**Background**

Training centres and small workshops want a robot that picks light parts off a fixture table by day and can carry a heavier tool later. We will build a small six-axis industrial arm on its own floor pedestal, with a small two-finger air gripper. The controller cabinet is bought separately.

**Goals**

- Carry 12 kg including the tool, its centre up to 100 mm beyond the tool face, and brake it at 2 g.
- Reach at least 1,200 mm from the arm's upright axis to the wrist centre, with the gripper pointing straight down and touching a table 800 mm above the floor.
- Turn at least 150° each way about the upright axis. The three main axes reach at least 180°/s.
- Pick plastic rings of up to 0.3 kg by their walls, which are 3 to 8 mm thick.
- Hold its pose when power fails, and know its position at restart.
- A full-speed, full-load overrun of any main axis ends mechanically and costs only small, quickly renewed parts.
- Cables that twist in the wrist can be renewed without drawing out the others.

**Constraints**

- 150 arms a year. Cost to make: at most €15,000 without the cabinet. Tooling for all pieces: at most €60,000.
- Foot on the floor within 800 × 800 mm. At most 300 kg with pedestal.
- Tool face to ISO 9409-1-40-4-M6.
- The cabinet gives 230 V three-phase motor power, 24 V and 5 V. Its two cables end in size 10 B heavy-duty connectors. Air comes at 6 bar in a 6 mm hose.
- Indoors, with workshop dust and occasional coolant spray.
- We are a machine builder with turning, milling, welding, sheet-metal work, painting and assembly. Foundries of all kinds, moulders, forges, gear cutters, printing bureaus, platers and heat treaters are within reach.

# The design

**What the payload asks of each joint**

1. **Load case.** Braked at 2 g, the payload weighs 3 × 12 × 9.81 = 353 N, acting 245 mm from the wrist centre (145 to the tool face, 100 beyond). This is the design load for the joints and the castings.

**Reaching down onto an 800 mm table**

2. **Pedestal height.** The fingertips lie 302 mm below the wrist centre when the tool points down, so the wrist works 1,102 mm above the floor. A 630 mm pedestal puts the shoulder at 990 mm. Links of 520 and 632 mm (630 along the forearm, 50 across), with the shoulder 190 mm out, then reach √(1,152² − 112²) + 190 = 1,336 mm. The same arm bolted to the floor has its shoulder at 360 mm and reaches only 1,071 mm.

3. **Shoulder set out 190 mm.** A shoulder on the upright axis needs 190 mm more link for the same reach. That adds 12 × 9.81 × 0.19 = 22 N·m at J2 from the payload alone.

4. **One-sided upper arm.** It runs up the right of the turret, which leaves the left free for the J2 motor. The forearm returns to the middle plane. A forked arm needs a second side and bearing, and encloses that motor. The price is twist: 353 N × 0.175 m = 62 N·m, against 353 × 1.397 = 493 N·m of bending at the shoulder.

**Six drives**

5. **Motors and reducers.** Standing torque with the arm stretched out includes estimated link weights. Available torque is motor × ratio × 0.8 (0.7 in the wrist), or the reducer's rating if lower.

| Axis | Needs | Has, rated / peak | Drive |
|---|---|---|---|
| J1 | acceleration only | 300 / 850 N·m | 1 kW, spur pair 26:94, cycloidal 33:1 |
| J2 | 164 payload + about 260 links | 555 / 1,500 | 1.5 kW, cycloidal 145:1 |
| J3 | 103 + about 78 | 232 / 612 | 750 W, cycloidal 121:1 |
| J4 | 29 + about 1 | 76 / 216 | 400 W, spur pair 28:62, strain wave 50:1 |
| J5 | 29 + about 3 | 39 / 107 | 150 W, belt 24:28, strain wave 100:1 |
| J6 | 7, payload 62 mm off axis | 28 / 73 | 150 W, belt 24:40, mitre pair, strain wave 50:1 |

Three times each standing load stays under the peak; J5 is closest, at about 96 of 107 N·m. J1 swings about 60 kg·m² (estimated), so 850 N·m stops it from 220°/s in about 0.3 s. J2 is the slowest main axis: 5,000 rpm ÷ 145 allows 207°/s, and we set 200.

6. **Bearings inside the reducers.** No separate main bearings are fitted at J1 to J4. J4's unit is size 32 because of its crossed rollers: forearm and payload tilt it with an estimated 375 N·m of 580. J5 has a ball bearing on the far side of its fork.

7. **Hollow J1 and J4.** A motor on either axis would fill the middle, and the cables would have to wrap round the outside through ±170°. Offset motors with spur pairs leave room for a fixed tube at each, with 39 and 21 mm clear inside its bushes.

8. **J6 motor in the forearm.** A motor behind the J6 reducer is simpler, but its power and encoder cables would flex across J5's ±120°. Instead a belt drives a cross shaft on the J5 axis, then mitre gears and a drive shaft. J5's motion therefore turns J6 a little, and the controller corrects it.

**Stopping a runaway without breaking a casting**

9. **Metal that yields.** J1 carries about 450 J at full speed. A stop that gave 2 mm would load the casting with 225 kN. A 20 mm steel pin that bends 15 mm holds this to 30 kN. J2 and J3 have solid soft-aluminium blocks: 25 kN × 17 mm = 425 J and 13 kN × 13 mm = 169 J. One set screw frees the pin, one M6 the J2 block and three M6 the J3 block.

**Bodies and processes at 150 a year**

10. **Sand-cast A356 for seven bodies:** base, connector box, turret, upper arm, elbow housing, forearm and wrist body. A 3 mm steel fabrication weighs 23.6 kg/m² against 18.8 for 7 mm of aluminium, and still needs machined seats welded in. Seven permanent moulds are unlikely to fit €60,000; patterns should. The shapes carry 1.5° of draft, 2.5 mm of stock on machined faces and openings for cores. The forearm tube, 90 mm across with 6 mm walls, sees 353 N × 0.615 m ÷ 31 cm³ = 7 MPa from the payload.

11. **Other families of pieces**
- Pedestal: laser-cut S235 with two bent column halves, welded. The top is faced afterwards, because welding distorts it.
- Brackets, lids and gaskets: laser-cut, without tools.
- Centring pieces: turned 6061. At J2 and J3 one chucking bores the reducer and motor seats in line.
- Spur gears: 16MnCr5, hobbed and case-hardened, with ground bores.
- Belt covers: sintered PA12. At 300 a year they do not earn a moulding tool.

12. **Bought:** motors with brake and absolute encoder, reducers, belts, pulleys, mitre gears, bearings, seals, connectors, conduit fittings, valve, rotary union and gripper.

**Cables and air**

13. **Three ways to flex.** A 780 mm loop in the base takes J1's turn. J2 and J3 are crossed by two conduits outside the joints, since motors fill those axes. Through J4 the wrist has its own harness, about 380 mm straight between two ties, which takes ±170° as twist. It parts from the arm's harness at two plug pairs above the junction box.

14. **Air.** A valve on the elbow feeds the gripper through an arched conduit and a rotary union, so J6 winds up no hose.

15. **Position memory.** Two lithium cells on a lid at the connector box back up the encoders and can be changed one at a time.

**Order of assembly**

1. Weld, face, tap, paint and anchor the pedestal.
2. Join turret, J1 reducer, base and cable tube on the bench; lower them onto two pins.
3. Fit the J1 and J2 drives, then the upper arm.
4. Build the elbow with its J3 and J4 drives, threading the wrist harness through J4. Screw it to the arm.
5. Build the wrist in the forearm's fork. Slide the forearm over the harness and screw it on from outside.
6. Fit wrist motors and belts; tension them in the plates' slots.
7. Draw in the arm harness, plug in, and close boxes and covers.
8. Fit union and gripper, grease through five nipples with the outlet plugs out, and set the axes at their gauge slots.

**Check against the brief**

- 12 kg at 100 mm, braked at 2 g: the drives meet it by the sums above, link weights to be confirmed. The castings other than the forearm tube, and the tilt on all joint bearings but J4's, have still to be worked out.
- Reach: met, 1,336 mm at table height for 1,200.
- Turn and speed: met, ±170° for 150°; 220, 200 and 240°/s for 180.
- Rings: met by calculation for a straight lift; tilting in the grip is to be worked out once the buyer gives the rings' diameter, then tested. The fingers open from 1.5 to 11.5 mm. Two jaws at 42 N with friction 0.2 hold 17 N; a 0.3 kg ring at 3 g needs 9 N. This gripper cannot hold 12 kg; that rating belongs to the tool face.
- Pose and position without power: brakes and backup fitted; holding to be tested.
- Overrun: not met yet. J1's pin stops the arm at 30,000 × 0.155 ÷ 60 = 78 rad/s². The payload, 1.587 m out, then pushes sideways with 1,480 N and tilts J4's bearing with 1,480 × 0.707 = 1,050 N·m, against 580. J1 needs a longer, softer stop, or J4 a stronger unit with J5 and J6 worked out for the same blow; J2 and J3 must be worked out likewise, then all three tested. J4 to J6 have software limits only.
- Wrist cables: met, separate harness.
- Foot: met, 600 × 700 mm within 800 × 800.
- Mass: about 240 kg estimated; to be weighed.
- Tool face, supplies and connectors: met, four M6 on a 40 mm circle, 230 V motors, two 10 B housings, 6 mm air union.
- Dust and spray: gaskets, seals and sealed motor plugs at the elbow fitted, but the valve's small plug and both of the wrist harness's plug pairs above the junction box, one of them with 230 V motor wires, are still unsealed in the model: not met yet. Sealed ones must replace them before release, with the larger pair's room under the J3 motor checked first; then to be tested.
- Cost and tooling: not costed; to be priced against €15,000 and €60,000 before release. Patterns, laser-cut sheet and sintered covers serve them.

Still open: at the ends of J2's range the outer conduits bend to about 41 and 56 mm, and the wrist conduit to about 59 mm at its worst. Their loops must be eased to the maker's radius for moving conduit; until then programs should not cycle there. The controller must bar a few corners of the combined J2, J3 and J4 ranges; the buyer has yet to confirm that the cabinet can. Reducer bolt circles and bearing ratings must be matched to the chosen supplier before the patterns are made.

design.py (build123d, millimetres) builds the pieces and their assembly, and ends with product, the parts list, where each made piece names the folder of its shop programs. Its other words: bodies: what moves as one, the first standing still; joins: how the copies of a body hold; joints: a tree, each at 0 in the pose drawn; stops: copies that meet at the end of a range; couples: gears, screws, belts and cables; order: each copy with the way it comes from, and how far; show: about six seconds of the product at work; stands: false if it is held, hung or bolted down; mounted: what a wall, door or bench holds; carries: the load of its use; yearly: how many are made in a year; spec: the ratings, loads, sizes and flows of such a product; drives: what moves each axis; tools: tool points with their payload; unit: two parts of one bought reducer or screw; harnesses: wires and cables with their ends, holds and runs, cut to length. Part 1 of 5:

FILE: design.py
"""Six-axis industrial arm, 12 kg payload, on its pedestal, with an air gripper."""

import math
from bisect import bisect
from collections import namedtuple
from functools import cache
from itertools import accumulate

from build123d import *


# ---------------------------------------------------------------- Axes and pose
PEDESTAL_H = 630
SHOULDER_OUT, SHOULDER_UP = 190, 360  # J2 from J1 and from the mounting face
ARM_L = 520  # J2 to J3
ELBOW_UP = 50  # J3 to J4
FOREARM_L = 630  # J3 to the wrist centre, along J4
FLANGE_OUT = 145  # wrist centre to the flange face
J1_ANGLE, ARM_ANGLE, FOREARM_ANGLE, TOOL_ANGLE = 65, 95, -22, -90  # heading, then each link above level

# From the shoulder on, x runs along the link, y is its back and z the joint axis, to the robot's right.
BASE = Pos(0, 0, PEDESTAL_H)
TURRET = BASE * Rot(0, 0, J1_ANGLE)
SHOULDER = Pos(SHOULDER_OUT, 0, SHOULDER_UP) * Rot(90, 0, 0)  # in the turret
ARM = TURRET * SHOULDER * Rot(0, 0, ARM_ANGLE)
ELBOW = ARM * Pos(ARM_L, 0, 0) * Rot(0, 0, FOREARM_ANGLE - ARM_ANGLE)
FOREARM = ELBOW * Pos(0, ELBOW_UP, 0)
FORK = FOREARM * Pos(FOREARM_L, 0, 0)
WRIST = FORK * Rot(0, 0, TOOL_ANGLE - FOREARM_ANGLE)

# ---------------------------------------------------------------- Shop sizes
STOCK = 2.5  # on cast faces that are machined
DRAFT = math.tan(math.radians(1.5))
BLEND = 5  # cast fillets
LEAD = 0.5  # lead-in chamfers
SLIP = 0.03  # clearance of a pilot, off the shaft
WIDE_SLIP = 0.12  # the same for turned pilots in seats too large for the boring head
H7_UNDER = 0.02  # the h7 spigots of motors and reducers
WIDE_SEAT = 0.1  # a seat for one of these that is too large for the boring head is milled so much over
TIGHT, JOURNAL, SLIDING = 0.01, 0.004, 0.01  # a bearing's M7 bore under size, its k5 journal over size, a g5 journal under size
ZERO_W = 5  # at its zero, a gauge blade drops into a slot on each side of a joint
GASKET_T, GASKET_GAP = 1, 0.8  # free and squeezed
PITCH = {3: 0.5, 4: 0.7, 5: 0.8, 6: 1, 8: 1.25, 10: 1.5, 12: 1.75, 14: 1, 16: 2, 20: 1.5}
TAP_DRILL = {3: 2.5, 4: 3.3, 5: 4.2, 6: 5, 8: 6.8, 10: 8.5, 12: 10.2, 14: 13, 20: 18.5}
CLEAR = {3: 3.4, 4: 4.5, 5: 5.5, 6: 6.6, 8: 9, 10: 11, 12: 13.5}
SINK = {3: 6.5, 4: 8, 5: 10, 6: 11, 8: 15, 10: 18, 12: 26}  # counterbores
HEAD = {3: (5.5, 2.5), 4: (7, 3), 5: (8.5, 4), 6: (10, 5), 8: (13, 6), 10: (16, 8), 12: (18, 10)}  # ISO 4762: head, key
FLAT_HEAD, FLUSH = 2.24, 0.05  # an ISO 10642 head in diameters, and how far it lies under the face
KEYS = {8: (2, 1.2, 1), 14: (5, 3, 2.3), 19: (6, 3.5, 2.8), 22: (6, 3.5, 2.8)}  # DIN 6885 by shaft: width, depth in shaft, in hub
DRILL_POINT = 140
UP = (Align.CENTER, Align.CENTER, Align.MIN)
DOWN = (Align.CENTER, Align.CENTER, Align.MAX)

# ---------------------------------------------------------------- Bought drives
# A motor's flange face is z = 0, its shaft points to +z and its sockets to +x.
Motor = namedtuple("Motor", "size flange body cap_d cap pcd screw screws pilot pilot_h shaft shaft_l key_l")
J1_MOTOR = Motor(110, 12, 152, 88, 50, 130, 8, 4, 95, 5, 19, 40, 28)
J2_MOTOR = Motor(130, 12, 146, 88, 42, 145, 8, 4, 110, 5, 22, 50, 32)
J3_MOTOR = Motor(80, 10, 160, 58, 30, 90, 5, 4, 70, 5, 19, 35, 25)
J4_MOTOR = Motor(60, 8, 145, 60, 38, 70, 4, 4, 50, 5, 14, 25, 16)
WRIST_MOTOR = Motor(40, 5, 93, 38, 22, 46, 4, 2, 30, 2.5, 8, 25, 14)

# A reducer's flange seats on z = 0 and its output face looks to +z, at out_z.
Reducer = namedtuple("Reducer", "od flange pcd screws screw rear_d rear front_d front out_d out_z out_pcd out_screws out_screw in_d")
J1_REDUCER = Reducer(222, 18, 202, 12, 8, 182, 24, 180, 36, 150, 41, 124, 12, 10, 64)
J2_REDUCER = Reducer(192, 18, 176, 16, 8, 150, 36, 156, 26, 135, 32, 110, 12, 10, 34)
J3_REDUCER = Reducer(152, 14, 140, 16, 6, 116, 26, 126, 18, 110, 24, 96, 12, 6, 19)
J4_REDUCER = Reducer(147, 11, 132, 12, 5, 115, 32.5, 120, 21, 107, 25, 88, 12, 5, 44)  # size 32, for its bearing: forearm and payload, braked at 2 g, tilt it with 375 N m of 580
J5_REDUCER = Reducer(90, -7, 81, 12, 3, 64, 14.5, 70, 22, 64, 24, 43, 8, 5, 20)  # its flange lies behind the seat
J6_REDUCER = Reducer(90, 9, 80, 8, 4, 56, 8, 71, 22, 64, 25, 57, 12, 3, 20)
J1_RATIO, J2_RATIO, J3_RATIO, J4_RATIO, J5_RATIO, J6_RATIO = 33, 145, 121, 50, 100, 50
Hollow = namedtuple("Hollow", "bore end_d end pcd screw")  # a hollow input shaft, and how far its end lies behind the seat
J1_INPUT = Hollow(52, 80, 33, 67, 4)
J4_INPUT = Hollow(36, 54, 39.5, 45, 3)
Spur = namedtuple("Spur", "module pinion wheel width hub_l")
J1_SPUR = Spur(1.5, 26, 94, 16, 16)
J4_SPUR = Spur(1, 28, 62, 11, 8)
BACKLASH, GEAR_RECESS = 0.06, 2
J1_CENTRES = J1_SPUR.module * (J1_SPUR.pinion + J1_SPUR.wheel) / 2
J4_CENTRES = J4_SPUR.module * (J4_SPUR.pinion + J4_SPUR.wheel) / 2
CORD, CORD_GROOVE, CORD_DEPTH = 2, 2.7, 1.6  # O-rings in the pilots and under the flanges
J1_CARRIER_RING, J3_CARRIER_RING, J4_OUTPUT_RING, PLUG_WASHER = 70, 12, 50, (8.2, 14, 1)
J3_WINDOWS = [(16, 28, a + 3, a + 117) for a in range(0, 360, 120)]  # in the back of the reducer, open to the grease in the cup: radii, and from and to
SMALL_BEARING, SIDE_BEARING = (8, 19, 6), (25, 37, 7)  # 698-2Z with C3 clearance, and 6805-2Z: shielded and greased for life
WAVE_WASHER, WAVE_GAP = (15.3, 18.6, 0.25, 1.6), 1  # bore, outside, thick, high when free; and its room
J4_SEAL, SIDE_SEAL, SHAFT_SEAL = (30, 42, 7), (28, 40, 7), (10, 16, 4)
BELT_PITCH, BELT_W, BELT_CENTRES, PITCH_LINE = 3, 9, 123, 0.38  # HTD 3M
Pulley = namedtuple("Pulley", "teeth hub_l")
PULLEY, J5_PULLEY, J6_PULLEY = Pulley(24, 7.5), Pulley(28, 0), Pulley(40, 7.5)
PULLEY_HUB, PULLEY_RIM, PULLEY_FLANGE, PULLEY_FACE = 18, 2, 1.2, 10.3
MITRE_MODULE, MITRE_TEETH, MITRE_BACK, MITRE_FACE, MITRE_HUB = 1.25, 20, 24, 5, 18  # behind the belt's reduction they run at 3750 rpm and 4.9 m/s at most
SHAFT_KEY = 10  # length of the keys on the wrist's shafts
J2_RANGE, J3_RANGE = (-135, 90), (-70, 165)  # from upright, backward positive; from square to the upper arm
# Past each end of these, a cast lug sinks into one end of a solid block of soft aluminium, which is then renewed.
OVERRUN = 1  # degrees before the lug touches
J2_BUFFER, J2_BUFFER_AT, J2_BUFFER_IN = (32, 34, 31), (120, 191), 12  # across, along and high; radius and angle; sunk in the wall. 25 kN: 430 J in 17 mm
J3_BUFFER, J3_BUFFER_T = (80, 98, 150, 210), 20  # under the arm: radii, and from and to. 13 kN: 165 J in 13 mm
SLIM, THIN, MIDDLE, THICK = 16, 21, 25, 29  # corrugated conduits, outside
CLAMP_W, CLAMP_WALL, CLAMP_FOOT, GLAND_H, SHORT_PLUG, LONG_PLUG = 20, 4, 4, 30, 26, 88

# ---------------------------------------------------------------- Pedestal
FLOOR_PLATE = (600, 700, 20, 90)  # across, deep, thick, corner
TOP_PLATE = (480, 460, 23, 55)
TOP_STOCK, TOP_LAND = 2, 100  # faced off after welding, but for a square under the base where the pedestal is clamped
COLUMN_W, COLUMN_D, COLUMN_T, COLUMN_R = 350, 420, 6, 10
COLUMN_H = PEDESTAL_H - FLOOR_PLATE[2] - TOP_PLATE[2]
ANCHORS = [(sx * x, sy * y) for x, y in ((262, 215), (175, 302)) for sx in (1, -1) for sy in (1, -1)]
ANCHOR_HOLE, ANCHOR_L = 20, 45
FLOOR_HOLE, TOP_HOLE = 200, 80

# ---------------------------------------------------------------- Base, z from the mounting face
BASE_H, BASE_R, BASE_TOP_R, BASE_WALL = 166, 152, 136, 9
SOLE_R, SOLE_H = 164, 24
FEET, FOOT_R, FOOT_W, FOOT_BOLT_R, FOOT_BOLT_GAP = (0, 120, 240), 226, 104, 200, 50
FOOT_RIB_T, FOOT_RIB_H, FOOT_WASHER = 10, 105, (13, 24, 2.5)
WELL_R, DECK_Z = 120, 128  # the well that the reducer turns in; the underside of its floor
# A steel pin in the turret meets a lug on the base. At full speed it bends 15 mm under 30 kN, which takes the arm's 450 J, and is then renewed.
# Its thicker shank stays straight and slides out of a steel sleeve, which spreads the load on the casting to 113 MPa.
J1_STOP_R, J1_STOP_Z, J1_LUG_W = 155, 152, 25
STOP_PIN_D, STOP_PIN_ROOT, STOP_PIN_IN, STOP_PIN_FILLET = 20, 200, 48, 3
STOP_SHANK_D, STOP_SLEEVE_D, STOP_BOSS_R, STOP_SCREW_IN, STOP_SCREW_ANGLE, STOP_DIMPLE = 28, 50, 40, 26, 90, 2
EARTH_WASHER, SMALL_EARTH_WASHER = (5.3, 10, 0.6), (4.3, 8, 0.5)
BOX_X, BOX_Z = -160, 83  # the face that the connector box sits on, and its middle
CABLE_WINDOW, WINDOW_SILL, SILL_SCREW_Z = (170, 62), 60, 44  # behind the box; the tie bracket and the earth screws sit under it
BOX_W, BOX_H, BOX_SIDE, BOX_NOSE, BOX_ANGLE, BOX_WALL = 220, 116, 30, 72, 22, 6
BOX_D = BOX_SIDE + (BOX_W - BOX_NOSE) / 2 * math.tan(math.radians(BOX_ANGLE))
SOCKET_FLANGE, SOCKET_SCREWS, SOCKET_CUT, SOCKET_H = (43, 93), (32, 83), (35, 66), 28  # heavy-duty connector, size 10 B
HOOD, HOOD_STUD = (43, 73, 58), (26, 4)
LID = (66, 104, 2)
BOARD, BOARD_R, BOARD_HOLES, STANDOFF_D, STANDOFF_H = (42, 84, 1.6), 4, (33, 75), 4.2, 8
CELL_X, CELL_Y = 9, -30  # the plus pins of the cells on the board

# ---------------------------------------------------------------- Turret
TURRET_R, RIM_Z, RIM_TOP, DECK_TOP, RIM_FLAT = 160, 170, 238, 256, 152
HEAD_R, HEAD_FACE, HEAD_LEFT, HEAD_CROWN = 126, 100, 16, 4  # round J2; its right and left walls; how far its back falls toward the right
HEAD_ROUND, RIM_ROUND, COVE, DECK_CAMBER = 24, 18, 30, 2500  # radii: the head's right edge, the rim's shoulder, the blend between them, the deck
SLOPE, CHIN, BACK_BLEND = 35, 15, 40  # of its back and its underside, and where the back runs down to the rim
TURRET_WALL = 8
RIM_POCKETS = [(-80, 238, 151), (163, 38, 139), (206, 36, 151), (246, 30, 137)]  # from, how far round, and out to
J1_SEAT, J1_MOTOR_SEAT, GEAR_ROOF = 186, 259, 240
J1_FACE = J1_SEAT - J1_REDUCER.out_z
J1_TUBE = (50, 45, 76, 4, 128)  # outside, bore, flange, its thickness, length
J1_SEAL, TUBE_BUSH = (50, 72, 8), (39, 3, 12)  # the bush: bore, collar, length in the tube
BUSH_PRESS, BUSH_LEAD = 0.1, 0.7
BEAD_H, BEAD_W, BEAD_PLAY, BEAD_GROOVE, BEAD_GROOVE_W = 0.35, 3, 0.2, 0.5, 4  # a bead on each bush snaps into a groove in its tube
WAIST_TIE_AT = (-36, 264)  # foot of the harness's bracket: from J1, and high
J2_SEAT, J2_MOTOR_SEAT = 76, -6
CENTRING_D, CENTRING_NOSE, CENTRING_FLANGE, CENTRING_WEB = 158, 116, 5, 8  # the sleeve that centres the J2 motor on its reducer
J2_RIB_T, J2_RIB_STEP = 28, 29.5  # two ribs part the J2 grease room, so the grease passes through the sleeve: thick, and their step under its web
J2_MOTOR_RECESS, J2_ZERO_AT = 204, (106, -11)  # the zero slots: along the upright arm and across it
GLAND_PLATE = (186, 86, 4)
GLAND_PLATE_AT = (-36, -42)  # up the slope from J1, and to the left
GLANDS = [(28, 17), (32, -17), (62, 0)]
OUTLET_AT = (-26, 11)
OUTLET = (64, 46, 48, 24)  # flanged conduit elbow: long, wide, high, axis above its flange
OUTLET_SCREWS = (54, 52)
AIR_GLAND_AT, ENCODER_GLAND_AT = (-88, 283), (84, 280)  # on the left wall, clear of the J1 grease ports
BRACKET_ANGLE, BRACKET_Z = -100, 200  # the conduit bracket, round the rim and up

# ---------------------------------------------------------------- Upper arm
ARM_FACE, ARM_MID, ARM_WALL = 105, 156, 7
ARM_ROWS = [(-84, -84, 84, 122, 216, 3.2, ARM_MID), (20, -84, 84, 122, 218, 3.2, ARM_MID), (130, -73, 73, 121, 231, 3, ARM_MID), (240, -62, 62, 115, 242, 2.9, ARM_MID),
            (350, -56, 56, 112, 238, 2.8, ARM_MID), (440, -57, 57, 116, 224, 2.7, ARM_MID), (510, -62, 62, 117, 213, 2.8, ARM_MID), (582, -62, 62, 117, 213, 2.8, ARM_MID)]
ARM_BACK = max(row[4] for row in ARM_ROWS)
LOWER_HUB_R, LOWER_HUB_TOP, CUP_R, CUP_FLOOR = 79, 184, 69, 126
UPPER_HUB_R, UPPER_HUB_TOP, HUB_ROUND, DISH_R, DISH_FLOOR = 66, 166, 7, 38, 128
LOWER_LIP, UPPER_LIP = 84, 454  # where the two scoops run out
CAPS, CAP_T = {"shoulder": (134, 28, 135), "elbow": (112, 100, 162)}, 3  # over each hub's bolts: diameter, screw circle, height of the seat
ARM_TIES, TIE_SCREW_SEAT = (112, 414), 219  # along the arm, two sunk screws each
TIE_PLATE_Z, TIE_PLATE_T, TIE_REACH, LANE = 206, 5, 22, 18  # they hold a plate that the two conduits are tied to
J2_LUG_R, J2_LUG_W = 120, 16  # two lugs on the lower hub meet the J2 buffer
J2_BUFFER_TOP = HEAD_FACE + J2_BUFFER[2] - J2_BUFFER_IN

# ---------------------------------------------------------------- Elbow
NOSE_Y, NOSE_X, NOSE_BORE, NOSE_D = 60, 135, 142, 170  # the round opening that takes the J4 gear case
ELBOW_ROWS = [(-80, -75, 112, -90, 80, (2.8, 3.4), 0), (45, -62, 142, -91, 87, (2.6, 2.8), 0), (90, -40, 151, -90, 88, 2.2, 0), (145, -24, 144, -84, 84, 2, 0)]
ELBOW_WALL = 7
J3_FACE, J3_SEAT, J3_MOTOR_SEAT, J3_BOSS_R, CUP_D, CUP_BOTTOM = 78, 84, 20, 78, 124, 14
J3_MOTOR_HOLE, OPEN_BACK, OPEN_BACK_Y = 102, (108, 76, 34), 80  # the opening round the J4 motor: high, wide, corner; its middle
J3_LUG, J3_LUG_TOP = (82, 96, J3_BUFFER[3] - 270 - J3_RANGE[0] + OVERRUN, J3_BUFFER[2] + 90 - J3_RANGE[1] - OVERRUN), 94  # a low lip round the J3 flange, whose ends meet the buffer
J4_MOTOR_SEAT, J4_SEAT, GEAR_CASE_BACK = 91, 156, 12
J4_TUBE, J4_BUSH = (32, 26), (21, 3, 10)  # its pressed end and its bore; the bush as at J1
ELBOW_TIE_OUT = 36  # foot of the wrist harness's bracket, from J4
J4_GREASE_R, J4_GREASE_ANGLE, J4_GREASE_LEAN = 90, 52, 45
NOSE_SCREW_PCD, NOSE_SCREWS = 156, 6
JUNCTION, JUNCTION_AT, JUNCTION_SINK = (136, 78, 20), (34, -80), 11.5  # the box under the elbow
SHELF_Y, SHELF_T, SHELF = 154, 4, (-122, 170, -24, 38)  # the valve plate: from and to backward, and to the right
SHELF_BEND = (-52, -6)  # where its tail turns down, and how far
SHELF_SCREWS = [(x, z) for x in (78, 112) for z in (-14, 14)]
SHELF_LANE, SHELF_TIES = 28, (30, 116)  # the air conduit lies along its right edge
VALVE, VALVE_X, MAST_X = (52, 18, 18), 143, 78

# ---------------------------------------------------------------- Forearm and fork
ROLL_D, ROLL_PCD, ROLL_FACE, ROLL_SPIGOT = 142, 126, 195, 74  # the screws lie outside the tube and its pads, so a straight driver reaches them
FOREARM_FLANGE, FOREARM_WALL = 11, 6
FOREARM_ROWS = [(ROLL_FACE + 5, -47, 47, -47, 47, 2, 0), (260, -45, 45, -45, 45, 2, 0), (360, -43, 43, -43, 43, 2, 0), (410, -48, 48, -47, 47, 2.4, 0), (470, -53, 53, -52, 52, 3.2, 0), (500, -53, 53, -52, 52, 3.2, 0)]
ROLL_DOWEL = (5, 12)
CHEEK_IN, CHEEK_OUT = 44.5, 56
FORK_R, FORK_HALF, FORK_BACK, FORK_WIDEST = 54, 56, -215, -135  # side outline, x from the wrist centre
J5_RANGE, FORK_CLEAR = 120, 50
WRIST_MOTOR_Y = 22
WRIST_MOTOR_X = -math.sqrt(BELT_CENTRES**2 - WRIST_MOTOR_Y**2)
MOTOR_WINDOW = (56, 87)  # takes one motor's flange and the other's tail
PLUG_WINDOW, PLUG_WINDOW_AT = (36, 67), (-157, -8.5)  # over the other motor's plugs
MOTOR_PLATE_T, MOTOR_PLATE_SCREWS = 4, [(-161, 33), (-89, 12), (-89, 32)]
WRIST_TIE_AT = (-182, 14)  # foot of the harness's bracket on the right cheek
PULLEY_Z = 64
COVER_H, COVER_WALL, COVER_FLAT, COVER_BEVEL, COVER_SEAT = 33.5, 2.5, -147, 9, 3
COVER_CREASE = 3  # degrees that its back falls away to each side of the middle line
COVER_SCREWS = [(-26, 47), (-26, -47), (-86, 48), (-86, -48), (-182, 0)]
POSTS = [(252, 51), (445, 60)]  # along the forearm, and the height of the pad
POST_W, POST_H, POST_T, POST_FOOT = 46, 86, 4, 26

# ---------------------------------------------------------------- Wrist and tool
WRIST_D, WRIST_HUB_R, WRIST_HALF, WRIST_FLATS = 93, 45, 42, 76
WRIST_BORE, WRIST_WEB = 53, 24
J5_FACE = CHEEK_OUT - J5_REDUCER.out_z
TRUNNION_D, TRUNNION_SEAT, TRUNNION_PCD, CAP_IN = 69, 36, 63, 46
SLEEVE_D, SLEEVE_SEAT, SLEEVE_FLANGE, SLEEVE_PCD = 35, 80, (55, 5), 47
WRIST_GREASE_Y = 37
SPACER = (10, 1)
J6_SEAT = 107
J6_FACE = J6_SEAT + J6_REDUCER.out_z
FLANGE_D, ISO_RIM, ISO_RECESS, ISO_PCD, ISO_PIN = 70, 50, 25, 40, 6  # ISO 9409-1-40-4-M6
# The gripper's air crosses J6 in a rotary union. Its rotor turns with the flange; its ring carries the conduit's strap, and a stay holds it to the wrist.
UNION_D, UNION_ROTOR_D, UNION_H, UNION_NOSE, UNION_SINK = 68, 56, 16, 18, 6.5
UNION_LUG, UNION_LUG_Z, UNION_GAP = (-12, 30, 48), 7, 1  # the ring's port block: from, to and out; its top; the ring's play to flange and holder
STAY_W, STAY_T, STAY_AT, STAY_FLAT, STAY_SCREWS = 20, 2, 102, 45.5, [(0, -5), (0, 5)]
HOLDER_END, HOLDER_STEP, HOLDER_W, HOLDER_D = 41, 20, 68, 36  # below the flange face; across; deep
HOLDER_SINK, GRIPPER_SINK, HOSE_LANE = 9, 9, 23  # the hoses run behind the holder
GRIPPER_OUT = 62  # from J6
GRIPPER, GUIDE = (20, 30, 56), (14, 34, 8)  # the air gripper's body, and the guide of its jaws
JAW, JAW_STROKE, JAW_GAP = (6, 5, 22), 5, 1.5
JAW_SLIDE, JAW_RACK = 10, 8
FINGER, FINGER_TIP, FINGER_ROOT = (10, 50, 8), (3, 2), (6, -11)  # wide, long, thick; the same at its point; where it is full, from its screw
TOOL_CLAMP_LEAN, TOOL_STRAP_L, STRAP_BEND_AT = 60, 82, 80
TOOL_CLAMP, TOOL_CLAMP_SCREWS = (32, 44), [(0, -16), (0, 16)]


# ---------------------------------------------------------------- Machined features
# A feature lies on a plane whose normal points out of the metal. It reaches from `above` over that plane to `depth` under it.
Cut = namedtuple("Cut", "kind plane spots size depth above cored lead", defaults=(0, 0, 0))
MIDDLE_SPOT = [(0, 0)]
SIDES = {"+X": ((0, 1, 0), (1, 0, 0)), "-X": ((0, 1, 0), (-1, 0, 0)), "+Y": ((1, 0, 0), (0, 1, 0)), "-Y": ((1, 0, 0), (0, -1, 0)), "+Z": ((1, 0, 0), (0, 0, 1)), "-Z": ((1, 0, 0), (0, 0, -1))}


def side(looks, x=0, y=0, z=0):
    """The plane through a point that looks along an axis."""
    return Plane((x, y, z), *SIDES[looks])


def polar(r, angle):
    return r * math.cos(math.radians(angle)), r * math.sin(math.radians(angle))


def circle(pcd, count, start=None):
    """Spots on a bolt circle, half a step off the x axis unless a start angle is given."""
    return [polar(pcd / 2, (180 / count if start is None else start) + 360 * k / count) for k in range(count)]


def corners(w, h, x=0, y=0):
    return [(x + sx * w / 2, y + sy * h / 2) for sx, sy in ((1, 1), (-1, 1), (-1, -1), (1, -1))]


def faced(plane, size, above=STOCK + 2, spots=MIDDLE_SPOT, cored=0):
    """A flat, open all round: a diameter, or (wide, high)."""
    return Cut("face", plane, spots, size, 0, above, cored)


def bored(plane, d, depth, cored=0, spots=MIDDLE_SPOT, above=0):
    return Cut("bore", plane, spots, d, depth, above, cored)


def seat(plane, d, depth, cored=0, spots=MIDDLE_SPOT):
    """A bore of H7 with a lead-in."""
    return Cut("seat", plane, spots, d, depth, 0, cored, LEAD)


def ring_seat(plane, bore, cored=0):
    """The recess for an O-ring of this bore, which the mating face squeezes by a fifth."""
    return bored(plane, bore + 2 * CORD_GROOVE, CORD_DEPTH, cored)


def backed(plane, inner, outer):
    """The far side of a flange, faced from its edge with a disc cutter."""
    return Cut("back", plane, MIDDLE_SPOT, inner, 6, 0, outer)


def pocket(plane, w, h, r, depth, spots=MIDDLE_SPOT, above=0):
    return Cut("pocket", plane, spots, (w, h, r), depth, above)


def drilled(plane, spots, d, depth, above=0):
    return Cut("drill", plane, spots, d, depth, above)


def sunk(plane, spots, d, depth, above=0):
    """Counterbores and spot faces."""
    return Cut("sink", plane, spots, d, depth, above)


def countersunk(plane, spots, m, through):
    """Holes for ISO 10642 heads."""
    return Cut("drill", plane, spots, CLEAR[m], through + 0.5, lead=(FLAT_HEAD * m - CLEAR[m]) / 2 + FLUSH)


def tapped(plane, spots, m, depth):
    return Cut("tap", plane, spots, m, depth)


def reamed(plane, spots, d, depth):
    return Cut("ream", plane, spots, d, depth)


def zero_slot(plane, x, y, long, depth, across=False):
    """One of a joint's two slots for the zero gauge, along the plane's x or across it."""
    return pocket(plane, *((ZERO_W, long) if across else (long, ZERO_W)), 2.3, depth, [(x, y)], 1)


def pilot_hole(cut):
    """Diameter and full depth of the drill that goes first."""
    if cut.kind == "tap":
        return TAP_DRILL[cut.size], cut.depth + 2 * PITCH[cut.size]
    return (cut.size - 0.2, cut.depth + 0.5) if cut.kind == "ream" else (cut.size, cut.depth)


def turned(outline):
    """A solid about z from its (radius, z) outline."""
    with BuildPart() as round_part:
        with BuildSketch(Plane.XZ):
            Polygon(*dict.fromkeys(outline), align=None)
        revolve(axis=Axis.Z)
    return round_part.part


def removed(cut):
    """The room that a feature leaves at one spot."""
    if isinstance(cut.size, tuple):
        with BuildPart() as room:
            with BuildSketch(Plane.XY.offset(-cut.depth)):
                RectangleRounded(*cut.size) if cut.kind == "pocket" else Rectangle(*cut.size)
            extrude(amount=cut.depth + cut.above)
        return room.part
    r = cut.size / 2
    if cut.kind == "back":
        return turned([(r, 0), (cut.cored / 2 + 2, 0), (cut.cored / 2 + 2, -cut.depth), (r, -cut.depth)])
    outline = [(0, cut.above), (r + cut.lead, cut.above), *([(r, -cut.lead)] if cut.lead else []), (r, -cut.depth)]
    if cut.kind in ("drill", "tap", "ream"):
        d, deep = pilot_hole(cut)
        return turned(outline + [(d / 2, -cut.depth), (d / 2, -deep), (0, -deep - d / 2 / math.tan(math.radians(DRILL_POINT / 2)))])
    return turned(outline + [(0, -cut.depth)])


def places(cut, lift=0):
    return [cut.plane.location * Pos(x, y, lift) for x, y in cut.spots]


def machine(cuts):
    """Takes the features, in order, from the part that is being built."""
    for cut in cuts.values():
        room = removed(cut)
        add([place * room for place in places(cut)], mode=Mode.SUBTRACT)


def rod(d, z0, z1, spots=MIDDLE_SPOT, plane=Plane.XY, mode=Mode.ADD):
    """Cylinders from z0 to z1 over a plane, in the part that is being built."""
    with Locations(*[plane.location * Pos(x, y, (z0 + z1) / 2) for x, y in spots]):
        Cylinder(d / 2, abs(z1 - z0), mode=mode)


def block(x0, x1, y0, y1, z0, z1, mode=Mode.ADD):
    with Locations(((x0 + x1) / 2, (y0 + y1) / 2, (z0 + z1) / 2)):
        Box(abs(x1 - x0), abs(y1 - y0), abs(z1 - z0), mode=mode)


def oblong(x0, x1, y0, y1, r, z):
    """A rounded rectangle at a height, for lofts."""
    outline = Wire.make_polygon([(x0, y0, z), (x1, y0, z), (x1, y1, z), (x0, y1, z)])
    return outline.fillet_2d(r, outline.vertices())


def drafted(x0, x1, y0, y1, levels, r=4, parting=0):
    """A cast pad through the given heights, full size at the parting and drafted away from it."""
    lean = [DRAFT * abs(z - parting) for z in levels]
    return Solid.make_loft([oblong(x0 + e, x1 - e, y0 + e, y1 - e, r, z) for z, e in zip(levels, lean)], ruled=True)


def boss(r, levels, parting=0):
    """A round cast boss about z, drafted likewise."""
    return turned([(0, levels[0]), *((r - DRAFT * abs(z - parting), z) for z in levels), (0, levels[-1])])


def sector_outline(inner, outer, start, stop, z=0):
    arcs = [Edge.make_three_point_arc(*[(*polar(r, a), z) for a in (start, (start + stop) / 2, stop)]) for r in (inner, outer)]
    return Wire([*arcs, *(Edge.make_line(arcs[0] @ t, arcs[1] @ t) for t in (0, 1))])


def sector(arc, tip, foot):
    """A cast lug or rib about z, drafted from its tip to its foot; arc: radii, and from and to."""
    return Solid.make_loft([sector_outline(*(v + s * DRAFT * abs(z - tip) for v, s in zip(arc, (-1, 1, -0.6, 0.6))), z) for z in (tip, foot)], ruled=True)


Sheet = namedtuple("Sheet", "t r bends")  # bends: (x in the flat, angle), all along y


def k_factor(t, r):
    return 0.38 if r <= t else 0.43


def allowance(t, r, angle=90):
    return math.radians(abs(angle)) * (r + k_factor(t, r) * t)


def folded(blank, sheet):
    """A flat blank, bent along its lines; what lies before the first stays on z = 0."""
    t, r, place, start, parts = sheet.t, sheet.r, Location(), -2000, []
    flat = Solid.extrude(blank.face(), (0, 0, t))
    between = lambda a, b: Compound((flat & Solid.make_box(b - a, 4000, t, Plane((a, -2000, 0)))).solids())
    for x, angle in sheet.bends:
        half, pivot = allowance(t, r, angle) / 2, t + r if angle > 0 else -r
        zone = between(x - half, x + half).bounding_box()
        edge = Face(Wire.make_polygon([(x - half, y, z) for y, z in ((zone.min.Y, 0), (zone.max.Y, 0), (zone.max.Y, t), (zone.min.Y, t))]))
        parts += [place * between(start, x - half), place * Solid.revolve(edge, abs(angle), Axis((x - half, 0, pivot), (0, -angle, 0)))]
        place, start = place * Pos(x - half, 0, pivot) * Rot(0, -angle, 0) * Pos(-x - half, 0, -pivot), x + half
    return [*parts, place * between(start, 2000)]


# Brackets that the harness is tied to: a foot with x = 0 at its screws, bends, and a finger, which may run askew
Tie = namedtuple("Tie", "sheet wide screws finger skew ties", defaults=(1,))
TIE_FINGER_W, TIE_END, TIE_PITCH = 14, 8, 22
BASE_TIE = Tie(Sheet(3, 3, [(20, -90)]), 36, [(0, -10), (0, 10)], 88, 40)
WAIST_TIE = Tie(Sheet(3, 3, [(16, 90)]), TIE_FINGER_W, [(0, 0), (-12, 0)], 12, 0)
ELBOW_TIE = Tie(Sheet(3, 3, [(14, 45), (36, 45)]), TIE_FINGER_W, [(0, 0), (-10, 0)], 40, 0)
MAST = Tie(Sheet(3, 3, [(36, 132)]), TIE_FINGER_W, [(0, 0), (-12, 0)], 66, 0, 2)  # holds the tool conduit up over the valve
WRIST_TIE = Tie(Sheet(2, 2, [(10, -90), (59, -90)]), TIE_FINGER_W, [(0, 0), (-9, 0)], 42, 0)


# ---------------------------------------------------------------- Sculpted bodies
def section(x, y0, y1, z0, z1, n, mid, slope, side):
    """The outline across X at x: y0 to y1 wide at height mid, z0 to z1 high. n: 2 an ellipse, 3 full, 6 nearly square; (above, below) if they differ. Both halves lean in from mid by slope, the draft."""
    y, half, edges = (y0 + y1) / 2, (y1 - y0) / 2, []
    for high, power in zip((z1 - mid, z0 - mid), n if isinstance(n, tuple) else (n, n)):
        if abs(high) < 1e-6:
            edges.append(Edge.make_line((x, y1, mid), (x, y0, mid)))
            continue
        lean = min(slope * abs(high), 0.6 * half)
        turns = [k * math.pi / 400 for k in range(401)]
        rise = [abs(math.sin(t)) ** (2 / power) if 0 < k < 400 else 0 for k, t in enumerate(turns)]
        fine = [Vector(x, y + (half - lean * r) * math.copysign(abs(math.cos(t)) ** (2 / power), math.cos(t)), mid + high * r) for t, r in zip(turns, rise)]
        run = [0, *accumulate((b - a).length for a, b in zip(fine, fine[1:]))]
        spots = [(bisect(run, s := run[-1] * k / 12) - 1, s) for k in range(1, 12)]
        points = [fine[0], *(fine[i] + (fine[i + 1] - fine[i]) * ((s - run[i]) / (run[i + 1] - run[i])) for i, s in spots), fine[-1]]
        ways = [Vector(0, -lean, way * high).normalized() * (run[-1] / 12) for way in (1, -1)]
        edges.append(Edge.make_spline(points, ways, parameters=list(range(13)), scale=False))
    return Wire([edges[side < 0], Edge.make_line((x, y0, mid), (x, y1, mid))] if side else edges)


def rounded(s, depth, how):
    """Rows that close the end s over depth: a "dome", a barrel about "y" or "z" (which narrows at its tip, for draft), or "flat" with an edge of that radius."""
    x, y0, y1, z0, z1, n, mid = s
    y, out = (y0 + y1) / 2, []
    for f in (0.12, 0.2, 0.3, 0.4, 0.5, 0.6, 0.7, 0.8, 0.87, 0.93, 0.97, 0.99, 1):
        fy, fz = {"dome": (f, f), "y": (1, f), "z": (f, 1 - (1 - f) ** 4 * 1.3), "flat": (1, 1)}[how]
        edge = abs(depth) * (1 - f) * (how == "flat")
        out.append((x + depth * (1 - math.sqrt(1 - f * f)), y + (y0 - y) * fy + edge, y + (y1 - y) * fy - edge, mid + (z0 - mid) * fz + edge, mid + (z1 - mid) * fz - edge, n, mid))
    return out


def even(rows):
    """Rows at even steps, on curves that pass through the given ones and never overshoot them: a loft through uneven sections bulges."""
    flat = [(*r[:5], *(r[5] if isinstance(r[5], tuple) else (r[5], r[5])), r[6]) for r in rows]
    steps = [math.hypot(b[0] - a[0], max(abs(v - u) for u, v in zip(a[1:5], b[1:5]))) for a, b in zip(flat, flat[1:])]
    rates = [[(v - u) / h for u, v in zip(a, b)] for a, b, h in zip(flat, flat[1:], steps)]
    slopes = [rates[0], *([2 * p * q / (p + q) if p * q > 0 else 0 for p, q in zip(a, b)] for a, b in zip(rates, rates[1:])), rates[-1]]
    out, count = [], min(max(round(sum(steps) / 15), 20), 40)
    for i in range(count):
        s, k = i * sum(steps) / (count - 1), 0
        while k < len(steps) - 1 and s > steps[k]:
            s, k = s - steps[k], k + 1
        t, h = s / steps[k], steps[k]
        r = [(1 + 2 * t) * (1 - t) ** 2 * a + t * (1 - t) ** 2 * h * p + t * t * (3 - 2 * t) * b + t * t * (t - 1) * h * q for a, b, p, q in zip(flat[k], flat[k + 1], slopes[k], slopes[k + 1])]
        out.append((*r[:5], (r[5], r[6]), r[7]))
    return out


def laid(rows, wall, start, end, past):
    rows = [(*r[:5], r[5] if len(r) > 5 else 2.5, r[6] if len(r) > 6 else (r[3] + r[4]) / 2) for r in rows]
    if wall:
        slope = lambda k, i: (rows[min(k + 1, len(rows) - 1)][i] - rows[max(k - 1, 0)][i]) / (rows[min(k + 1, len(rows) - 1)][0] - rows[max(k - 1, 0)][0])
        rows = [(r[0], *(r[i] + wall * math.hypot(1, slope(k, i)) * (1 if i % 2 else -1) for i in range(1, 5)), *r[5:]) for k, r in enumerate(rows)]
    for way, how in ((1, start), (-1, end)):
        first, rest = (rows[0], rows[1:]) if way > 0 else (rows[-1], rows[-2::-1])
        first = (first[0] + way * (wall if how else -past * bool(wall)), *first[1:])
        rows = ((rounded(first, way * max(how[0] - wall, 1), how[1]) if how else [first]) + rest)[::way]
    return even(rows)


def body(rows, wall=0.0, start=None, end=None, side=0, past=1.0, draft=1.5, at=Plane.XY):
    """A smooth solid along X through rows (x, y0, y1, z0, z1, n, mid); n and mid may be left off; mid = z0 (a flat bottom) is for solid bodies with square or dome ends only.
    start, end: (depth, "dome", "y", "z" or "flat") closes that end inside the first or last x, round or with an edge radius, and the next row lies further in than depth; None cuts it square and leaves it open.
    With wall: the room inside, which runs past an open end. side: 1 or -1 gives only what lies above or below mid; a room then reaches 1 past it, so that a half shell is the one less the other. at: where X, Y and Z lie."""
    rows = [(*r[:6], r[6] - side * bool(wall)) for r in laid(rows, wall, start, end, past)]
    near = [(rows[max(k - 1, 0)], rows[min(k + 1, len(rows) - 1)]) for k in range(len(rows))]
    steep = [min(math.hypot(1, max(abs(b[1] - a[1]), abs(b[2] - a[2])) / (b[0] - a[0])), 4) for a, b in near]
    return Solid.make_loft([at * section(*r, math.tan(math.radians(draft)) * s, side) for r, s in zip(rows, steep)])


# ---------------------------------------------------------------- Base
def case_spots(reducer):
    return circle(reducer.pcd, reducer.screws)


def output_spots(reducer):
    return circle(reducer.out_pcd, reducer.out_screws)


def motor_spots(motor):
    return circle(motor.pcd, motor.screws, 45)


FOOT_BOLTS = [tuple(Vector(FOOT_BOLT_R, s * FOOT_BOLT_GAP / 2).rotate(Axis.Z, a))[:2] for a in FEET for s in (1, -1)]
FOOT_DOWELS = [polar(FOOT_BOLT_R - 20, a) for a in FEET[1:]]
BOX_FACE = side("-X", BOX_X, 0, BOX_Z)
BOX_SCREWS = corners(BOX_W - 18, BOX_H - 44)
BASE_TIE_FACE = Plane((BOX_X, -8, SILL_SCREW_Z), (0, 0, 1), (-1, 0, 0))
TUBE_SCREWS = circle(J1_TUBE[2] - 11, 4)
BASE_CUTS = {
    "sole": faced(side("-Z"), 2 * FOOT_R + 16, cored=2 * (BASE_R - BASE_WALL) - 10),
    "underside of the deck": bored(side("-Z", z=DECK_Z), J1_REDUCER.out_d + 4, 0, 44, above=STOCK + 1),
    "tube O-ring": ring_seat(side("-Z", z=DECK_Z), J1_TUBE[0], 44),
    "tube seat": seat(side("-Z", z=DECK_Z + CORD_DEPTH), J1_TUBE[0], J1_FACE - DECK_Z, 44),
    "tube screws": tapped(side("-Z", z=DECK_Z), TUBE_SCREWS, 4, 9),
    "dowel holes": reamed(side("-Z"), FOOT_DOWELS, 8, 12),
    "bolt holes": drilled(side("-Z"), FOOT_BOLTS, CLEAR[12], SOLE_H + 1),
    "deck": bored(side("+Z", z=J1_FACE + 3), J1_REDUCER.out_d + 26, 0, 44, above=STOCK + 1),
    "carrier seat": seat(side("+Z", z=J1_FACE + 3), J1_REDUCER.out_d + WIDE_SEAT, 3, 44),
    "carrier O-ring": bored(side("+Z", z=J1_FACE), J1_CARRIER_RING + 2 * CORD, CORD_DEPTH, 44),
    "carrier screws": drilled(side("+Z", z=J1_FACE), output_spots(J1_REDUCER), CLEAR[J1_REDUCER.out_screw], J1_FACE - DECK_Z + STOCK),
    "bolt seats": sunk(side("+Z", z=SOLE_H - 2), FOOT_BOLTS, SINK[12], 0, 3),
    "zero slot": zero_slot(side("+Z", z=BASE_H), -J1_STOP_R, 0, 24, 3),
    "box face": faced(BOX_FACE, (BOX_W + 20, BOX_H + 60), above=STOCK + 6),
    "cable window": pocket(side("-X", BOX_X, 0, WINDOW_SILL + CABLE_WINDOW[1] / 2), *CABLE_WINDOW, 12, 16),
    "tie screws": tapped(BASE_TIE_FACE, BASE_TIE.screws, 4, 14),
    "earth screws": tapped(side("-X", BOX_X, 0, SILL_SCREW_Z), [(-40, 0), (40, 0)], 5, 10),
    "box screws": tapped(BOX_FACE, BOX_SCREWS, 5, 10),
}


@cache
def base_outside():
    with BuildPart() as base:
        add(turned([(0, -STOCK), (SOLE_R + 1, -STOCK), (SOLE_R, SOLE_H - 3), (SOLE_R - 3, SOLE_H), (BASE_R + 4, SOLE_H + 1), (BASE_R, SOLE_H + 6), (BASE_TOP_R, BASE_H - 3),
                    (BASE_TOP_R - 3, BASE_H), (WELL_R + 2, BASE_H), (WELL_R, J1_FACE), (WELL_R - 3, J1_FACE - 3), (J1_REDUCER.out_d / 2 + 12, J1_FACE - 3),
                    (J1_REDUCER.out_d / 2 + 9, J1_FACE + 3 + STOCK), (0, J1_FACE + 3 + STOCK)]))
        foot = drafted(100, FOOT_R, -FOOT_W / 2, FOOT_W / 2, (-STOCK, SOLE_H), 10, -STOCK)
        ribs = [Solid.make_loft([oblong(110, x, y - t / 2, y + t / 2, 2.5, z) for x, t, z in ((FOOT_R - 8, FOOT_RIB_T + 1, SOLE_H - 1), (132, FOOT_RIB_T - 3, FOOT_RIB_H))], ruled=True)
                for y in (FOOT_W / 2 - 7, 7 - FOOT_W / 2)]
        add([Rot(0, 0, a) * shape for a in FEET for shape in (foot, *ribs)])
        add(drafted(BOX_X - STOCK - 3, -60, -BOX_W / 2 - 4, BOX_W / 2 + 4, (-STOCK, BOX_Z + BOX_H / 2), 6, -STOCK))  # neck for the connector box
        for half, top in ((40, J1_STOP_Z - 1), (J1_LUG_W / 2 + 1, BASE_H)):  # the J1 stop's lug on its plinth
            add(drafted(BOX_X - STOCK + 0.5, -WELL_R - 5, -half, half, (DECK_Z + 4, top), 3, DECK_Z))
    return base.part


@cache
def base_room():
    r, top, hub = BASE_R - BASE_WALL, BASE_TOP_R - BASE_WALL + 4, J1_REDUCER.out_d / 2
    with BuildPart() as room:
        add(turned([(0, -STOCK - 1), (r + 5, -STOCK - 1), (r + 5, SOLE_H - 8), (r, SOLE_H + 2), (top, DECK_Z - 4), (top - 7, DECK_Z + 3), (hub + 3, DECK_Z + 3), (hub - 2, DECK_Z - STOCK), (22, DECK_Z - STOCK), (22, J1_FACE + 8), (0, J1_FACE + 8)]))
        add(drafted(BOX_X + 10, -hub - 2, 8 - BOX_W / 2, BOX_W / 2 - 8, (-STOCK - 1, DECK_Z + 3), 16, -STOCK))
    return room.part


def make_base():
    with BuildPart() as base:
        add(base_outside())
        add(base_room(), mode=Mode.SUBTRACT)
        machine(BASE_CUTS)
    return base.part


# The box lies open side down: x across, y along the base's height, z away from the base.
BOX_FACETS = [Plane(Pos(s * (BOX_W + BOX_NOSE) / 4, 0, (BOX_SIDE + BOX_D) / 2) * Rot(0, s * BOX_ANGLE, 0) * Pos(-s * 6, 0, 0)) for s in (-1, 1)]
LID_FACE = side("+Z", z=BOX_D)
LID_SCREWS = corners(LID[0] - 10, LID[1] - 10)
AIR_INLET = side("+X", BOX_W / 2 - 2.5, 0, 14)
BOX_CUTS = {
    "joint face": faced(side("-Z"), (BOX_W + 6, BOX_H + 6)),
    "lid face": faced(LID_FACE, (BOX_NOSE + 24, BOX_H + 6)),
    "battery window": pocket(LID_FACE, BOARD[0] + 4, BOARD[1] + 4, 5.5, BOX_WALL + 4),
    "lid screws": tapped(LID_FACE, LID_SCREWS, 4, 10),
    "screw seats": sunk(side("+Z", z=22), BOX_SCREWS, SINK[5], 0, 18),
    "screw holes": drilled(side("+Z", z=22), BOX_SCREWS, CLEAR[5], 23),
    **{f"{name} {what}": cut for name, facet in zip(("power", "signal"), BOX_FACETS) for what, cut in (
        ("socket face", faced(facet, (100, BOX_H + 6))),
        ("socket window", pocket(facet, *SOCKET_CUT, 5.5, BOX_WALL + 3)),
        ("socket screws", tapped(facet, corners(*SOCKET_SCREWS), 4, 10)))},
    "air inlet seat": sunk(AIR_INLET, MIDDLE_SPOT, 22, 0, 3),
    "air inlet": tapped(AIR_INLET, MIDDLE_SPOT, 14, 16),
}


def box_shape(inset, roof, z0):
    """The box's drafted body under its three facets."""
    fall = BOX_W * math.tan(math.radians(BOX_ANGLE))
    with BuildPart() as shape:
        with BuildSketch(Plane.XZ):
            Polygon((-BOX_NOSE / 2 - BOX_W, roof - fall), (BOX_NOSE / 2 + BOX_W, roof - fall), (BOX_NOSE / 2, roof), (-BOX_NOSE / 2, roof), align=None)
        extrude(amount=BOX_H, both=True)
        add(drafted(inset - BOX_W / 2, BOX_W / 2 - inset, inset - BOX_H / 2, BOX_H / 2 - inset, (z0, roof + 1), 6), mode=Mode.INTERSECT)
    return shape.part


def box_outside():
    return box_shape(0, BOX_D + STOCK, -STOCK)


def box_room():
    with BuildPart() as room:
        add(box_shape(BOX_WALL, BOX_D - BOX_WALL - 1, -STOCK - 1))
        for x, y in BOX_SCREWS:
            add(Pos(x + math.copysign(4, x), y) * drafted(-12, 12, -8, 8, (-STOCK - 2, BOX_D), 5), mode=Mode.SUBTRACT)
        rod(24, -14, 0, plane=AIR_INLET, mode=Mode.SUBTRACT)  # boss for the union's thread
    return room.part


def make_connector_box():
    with BuildPart() as box:
        add(box_outside())
        add(box_room(), mode=Mode.SUBTRACT)
        machine(BOX_CUTS)
    return box.part


# ---------------------------------------------------------------- Turret
SLOPE_Z = SHOULDER_UP + HEAD_R / math.cos(math.radians(SLOPE)) - SHOULDER_OUT * math.tan(math.radians(SLOPE))  # where the back crosses J1
GLAND_FACE = Plane(Pos(0, 0, SLOPE_Z) * Rot(0, -SLOPE, 0) * Pos(*GLAND_PLATE_AT, -HEAD_CROWN - 0.5))
GLAND_SCREWS = corners(GLAND_PLATE[0] - 14, GLAND_PLATE[1] - 24)
J1_CASE_FACE = side("-Z", z=J1_SEAT)
J1_MOTOR_FACE = side("+Z", 0, J1_CENTRES, J1_MOTOR_SEAT)
J2_CASE_FACE = side("-Y", SHOULDER_OUT, -J2_SEAT, SHOULDER_UP)
J2_MOTOR_FACE = side("+Y", SHOULDER_OUT, -J2_MOTOR_SEAT, SHOULDER_UP)
CENTRING_FACE = J2_CASE_FACE.offset(-CENTRING_FLANGE)
J2_BUFFER_FACE = Plane(SHOULDER * Rot(0, 0, J2_BUFFER_AT[1]) * Pos(J2_BUFFER_AT[0], 0, HEAD_FACE))

LEFT_WALL = Plane((0, HEAD_LEFT - 2, 0), (-1, 0, 0), (0, 1, 0))
WALL_GLANDS = [(-x, z) for x, z in (AIR_GLAND_AT, ENCODER_GLAND_AT)]
WAIST_TIE_FACE = Plane((0, *WAIST_TIE_AT), (0, 1, 0), (0, 0, 1))
STOP_PIN_FACE = Plane(Pos(J1_STOP_R, 0, STOP_PIN_ROOT) * Rot(180, 0, -STOP_SCREW_ANGLE))
STOP_SCREW_FACE = Plane(STOP_PIN_FACE.location * side("+X", STOP_BOSS_R, 0, -STOP_SCREW_IN).location)
BRACKET_FACE = Plane(Rot(0, 0, BRACKET_ANGLE + 90) * side("-Y", 0, -RIM_FLAT - 2, BRACKET_Z).location)
BRACKET_SCREWS = [(-20, -14), (2, -14)]
J1_GREASE, J2_GREASE = [(-65, 52), (65, 52)], [(0, 92), (0, -92)]  # inlet, outlet
GREASE_FACE = side("+Z", z=DECK_TOP - 4)
TURRET_CUTS = {
    "rim": faced(side("-Z", z=RIM_Z), 2 * (J1_STOP_R + STOP_BOSS_R), STOCK + 4, cored=220),
    "J1 flange room": bored(J1_CASE_FACE, J1_REDUCER.od + 8, 0, J1_REDUCER.rear_d - 6, above=J1_SEAT - RIM_Z),
    "J1 reducer seat": seat(J1_CASE_FACE, J1_REDUCER.rear_d + WIDE_SEAT, J1_REDUCER.rear + 2, J1_REDUCER.rear_d - 6),
    "J1 case screws": tapped(J1_CASE_FACE, case_spots(J1_REDUCER), 8, 19),
    "seal face": bored(side("-Z", z=GEAR_ROOF), J1_SEAL[1] + 16, 0, 50, above=STOCK + 1),
    "seal seat": seat(side("-Z", z=GEAR_ROOF), J1_SEAL[1], J1_SEAL[2], 50),
    "room for the stop pin to bend": pocket(side("-Z", J1_STOP_R + 10, 0, RIM_Z), STOP_SLEEVE_D + 28, STOP_SLEEVE_D + 10, 11, STOP_PIN_ROOT - RIM_Z),
    "stop sleeve seat": seat(STOP_PIN_FACE, STOP_SLEEVE_D, STOP_PIN_IN, STOP_SLEEVE_D - 8),
    "J1 zero slot": zero_slot(side("-Z", z=RIM_Z), -J1_STOP_R, 0, 24, 3),
    "J1 motor face": pocket(J1_MOTOR_FACE, J1_MOTOR.size + 8, J1_MOTOR.size + 4, 11, 0, above=STOCK + 4),
    "J1 motor O-ring": ring_seat(J1_MOTOR_FACE, J1_MOTOR.pilot),
    "J1 motor seat": seat(J1_MOTOR_FACE, J1_MOTOR.pilot, J1_MOTOR.pilot_h + 1)._replace(lead=0),
    "pinion room": bored(J1_MOTOR_FACE.offset(-J1_MOTOR.pilot_h - 1), 48, 39),
    "J1 motor screws": tapped(J1_MOTOR_FACE, motor_spots(J1_MOTOR), 8, 15.5),
    "J1 grease seats": sunk(GREASE_FACE, J1_GREASE, SINK[8], 0, 9),
    "J1 grease inlet": tapped(GREASE_FACE, J1_GREASE[:1], 6, 17),
    "J1 grease outlet": tapped(GREASE_FACE, J1_GREASE[1:], 8, 17.5),
    "buffer pocket": pocket(J2_BUFFER_FACE, J2_BUFFER[0] + 0.3, J2_BUFFER[1] + 0.3, 3.3, J2_BUFFER_IN, above=1),
    "buffer screw": tapped(J2_BUFFER_FACE.offset(-J2_BUFFER_IN), MIDDLE_SPOT, 6, 12),
    "J2 flange room": bored(CENTRING_FACE, J2_REDUCER.od + 2, 0, CENTRING_D - 6, above=HEAD_FACE + 8 - J2_SEAT + CENTRING_FLANGE),
    "centring O-ring": ring_seat(CENTRING_FACE, CENTRING_D, CENTRING_D - 6),
    "centring seat": seat(CENTRING_FACE.offset(-CORD_DEPTH), CENTRING_D, J2_SEAT - CENTRING_FLANGE - CORD_DEPTH - J2_RIB_STEP, CENTRING_NOSE - 6),
    "J2 case screws": tapped(CENTRING_FACE, case_spots(J2_REDUCER), 8, 19),
    "J2 zero slot": zero_slot(J2_CASE_FACE.offset(HEAD_FACE - J2_SEAT), -J2_ZERO_AT[1], J2_ZERO_AT[0], 34, 3, True),
    "J2 motor face": faced(J2_MOTOR_FACE, J2_MOTOR_RECESS, cored=100),
    "J2 motor O-ring": ring_seat(J2_MOTOR_FACE, CENTRING_NOSE, CENTRING_NOSE - 6),
    "room for the centring nose": bored(J2_MOTOR_FACE.offset(-CORD_DEPTH), CENTRING_NOSE + 0.5, J2_RIB_STEP - J2_MOTOR_SEAT, CENTRING_NOSE - 6),
    "J2 motor screws": tapped(J2_MOTOR_FACE, motor_spots(J2_MOTOR), 8, 15),
    "J2 grease inlet": tapped(J2_MOTOR_FACE, J2_GREASE[:1], 6, 18),
    "J2 grease outlet": tapped(J2_MOTOR_FACE, J2_GREASE[1:], 8, 18),
    "wall gland seats": sunk(LEFT_WALL, WALL_GLANDS, 36, 0, COVE),
    "stop screw seat": sunk(STOP_SCREW_FACE, MIDDLE_SPOT, SINK[8], 0, 34),
    "wall glands": tapped(LEFT_WALL, WALL_GLANDS, 20, 11),
    "gland face": pocket(GLAND_FACE, GLAND_PLATE[0] + 4, GLAND_PLATE[1] + 46, 11, 0, above=6),
    "gland plate screws": tapped(GLAND_FACE, GLAND_SCREWS, 5, 10),
    "zero flat": faced(side("-X", -RIM_FLAT - 4, 0, (RIM_Z + RIM_TOP) / 2), (90, 104), above=7),
    "zero gauge screws": tapped(side("-X", -RIM_FLAT - 4, 0, RIM_Z + 14), [(-28, 0), (28, 0)], 5, 8),
    "bracket flat": faced(BRACKET_FACE, (96, 112), above=7),
    "bracket screws": tapped(BRACKET_FACE, BRACKET_SCREWS, 6, 11),
}
TURRET_HOLES = {"tie screws": tapped(WAIST_TIE_FACE, WAIST_TIE.screws, 4, 8),
                "stop pin screw": tapped(STOP_SCREW_FACE, MIDDLE_SPOT, 8, 19)}


def wedge_outline(inset, z):
    """The side outline of the turret's back and head, about J2."""
    r, back = HEAD_R - inset, -SHOULDER_OUT - TURRET_R - 5
    top, chin = Vector(*polar(r, 90 + SLOPE), z), Vector(*polar(r, CHIN - 90), z)
    tail, heel = (Vector(back, p.Y - (p.X - back) * math.tan(math.radians(lean)), z) for p, lean in ((top, SLOPE), (chin, CHIN)))
    return Wire([Edge.make_three_point_arc(top, (r, 0, z), chin), *(Edge.make_line(a, b) for a, b in ((chin, heel), (heel, tail), (tail, top)))])


def cowl(r, height):
    """The bulge in the left wall over the cable tube."""
    with BuildPart() as bulge:
        rod(2 * r, GEAR_ROOF + 12, DECK_TOP + height)
        fillet(bulge.edges().sort_by(Axis.Z)[-1], r - 3)
    return bulge.part


def turret_head():
    """The crowned head and its sloping back, rounded all along both walls."""
    with BuildPart() as head:
        add(SHOULDER * Solid.make_loft([wedge_outline(HEAD_CROWN * z * (HEAD_FACE + z) / (2 * HEAD_FACE**2), z) for z in (-HEAD_LEFT, (HEAD_FACE - HEAD_LEFT) / 2, HEAD_FACE)]))
        with BuildPart(mode=Mode.INTERSECT):  # the back follows the rim
            add(turned([(0, 200), (TURRET_R - 3, 200), (TURRET_R - 9, 500), (0, 500)]))
            block(0, 400, -200, 200, 200, 500)
        fillet(head.edges().filter_by(lambda edge: edge.center().X < -WELL_R and edge.center().Z > DECK_TOP).sort_by(SortBy.LENGTH)[-1], BACK_BLEND)
        for wall, radius in ((0, HEAD_ROUND), (-1, HEAD_LEFT)):
            fillet(head.faces().sort_by(Axis.Y)[wall].edges().sort_by(Axis.Z)[1:], radius)
    return head.part


def turret_rim():
    """The round rim; under the head it runs out to a nose round the J1 stop pin"""
    flank = math.degrees(math.acos((TURRET_R - STOP_BOSS_R) / J1_STOP_R))
    with BuildPart() as rim:
        with BuildSketch(Plane.XY.offset(RIM_Z - 10)):
            with BuildLine():
                back, nose = CenterArc((0, 0), TURRET_R, flank, 360 - 2 * flank), CenterArc((J1_STOP_R, 0), STOP_BOSS_R, -flank, 2 * flank)
                Line(back @ 0, nose @ 1)
                Line(back @ 1, nose @ 0)
            make_face()
        extrude(amount=120)
        with Locations((0, 0, DECK_TOP + 2 - DECK_CAMBER)):
            Cylinder(DECK_CAMBER, 600, rotation=(0, 90, 0), mode=Mode.INTERSECT)
        fillet(rim.faces().sort_by(Axis.Z)[-1].edges(), RIM_ROUND)
        add(Rot(90, 0, 0) * drafted(-250, 250, RIM_Z - STOCK - 3.5, 300, (-200, 0, 200)), mode=Mode.INTERSECT)
    return rim.part


@cache
def turret_outside():
    half, recess = J1_MOTOR.size / 2 + 5, J2_MOTOR_RECESS / 2 + 1
    with BuildPart() as turret:
        add(turret_rim())
        add(turret_head())
        fillet(turret.edges(Select.NEW), COVE)
        add(Rot(90, 0, 0) * drafted(-half, half, RIM_TOP - 10, J1_MOTOR_SEAT + STOCK + 3, (-J1_CENTRES - half + 4, 0)))  # pad of the J1 motor
        add(cowl(32, 80))
        add(SHOULDER * turned([(0, J2_MOTOR_SEAT - STOCK), (recess, J2_MOTOR_SEAT - STOCK), (recess + 3, -60), (0, -60)]), mode=Mode.SUBTRACT)
    return turret.part
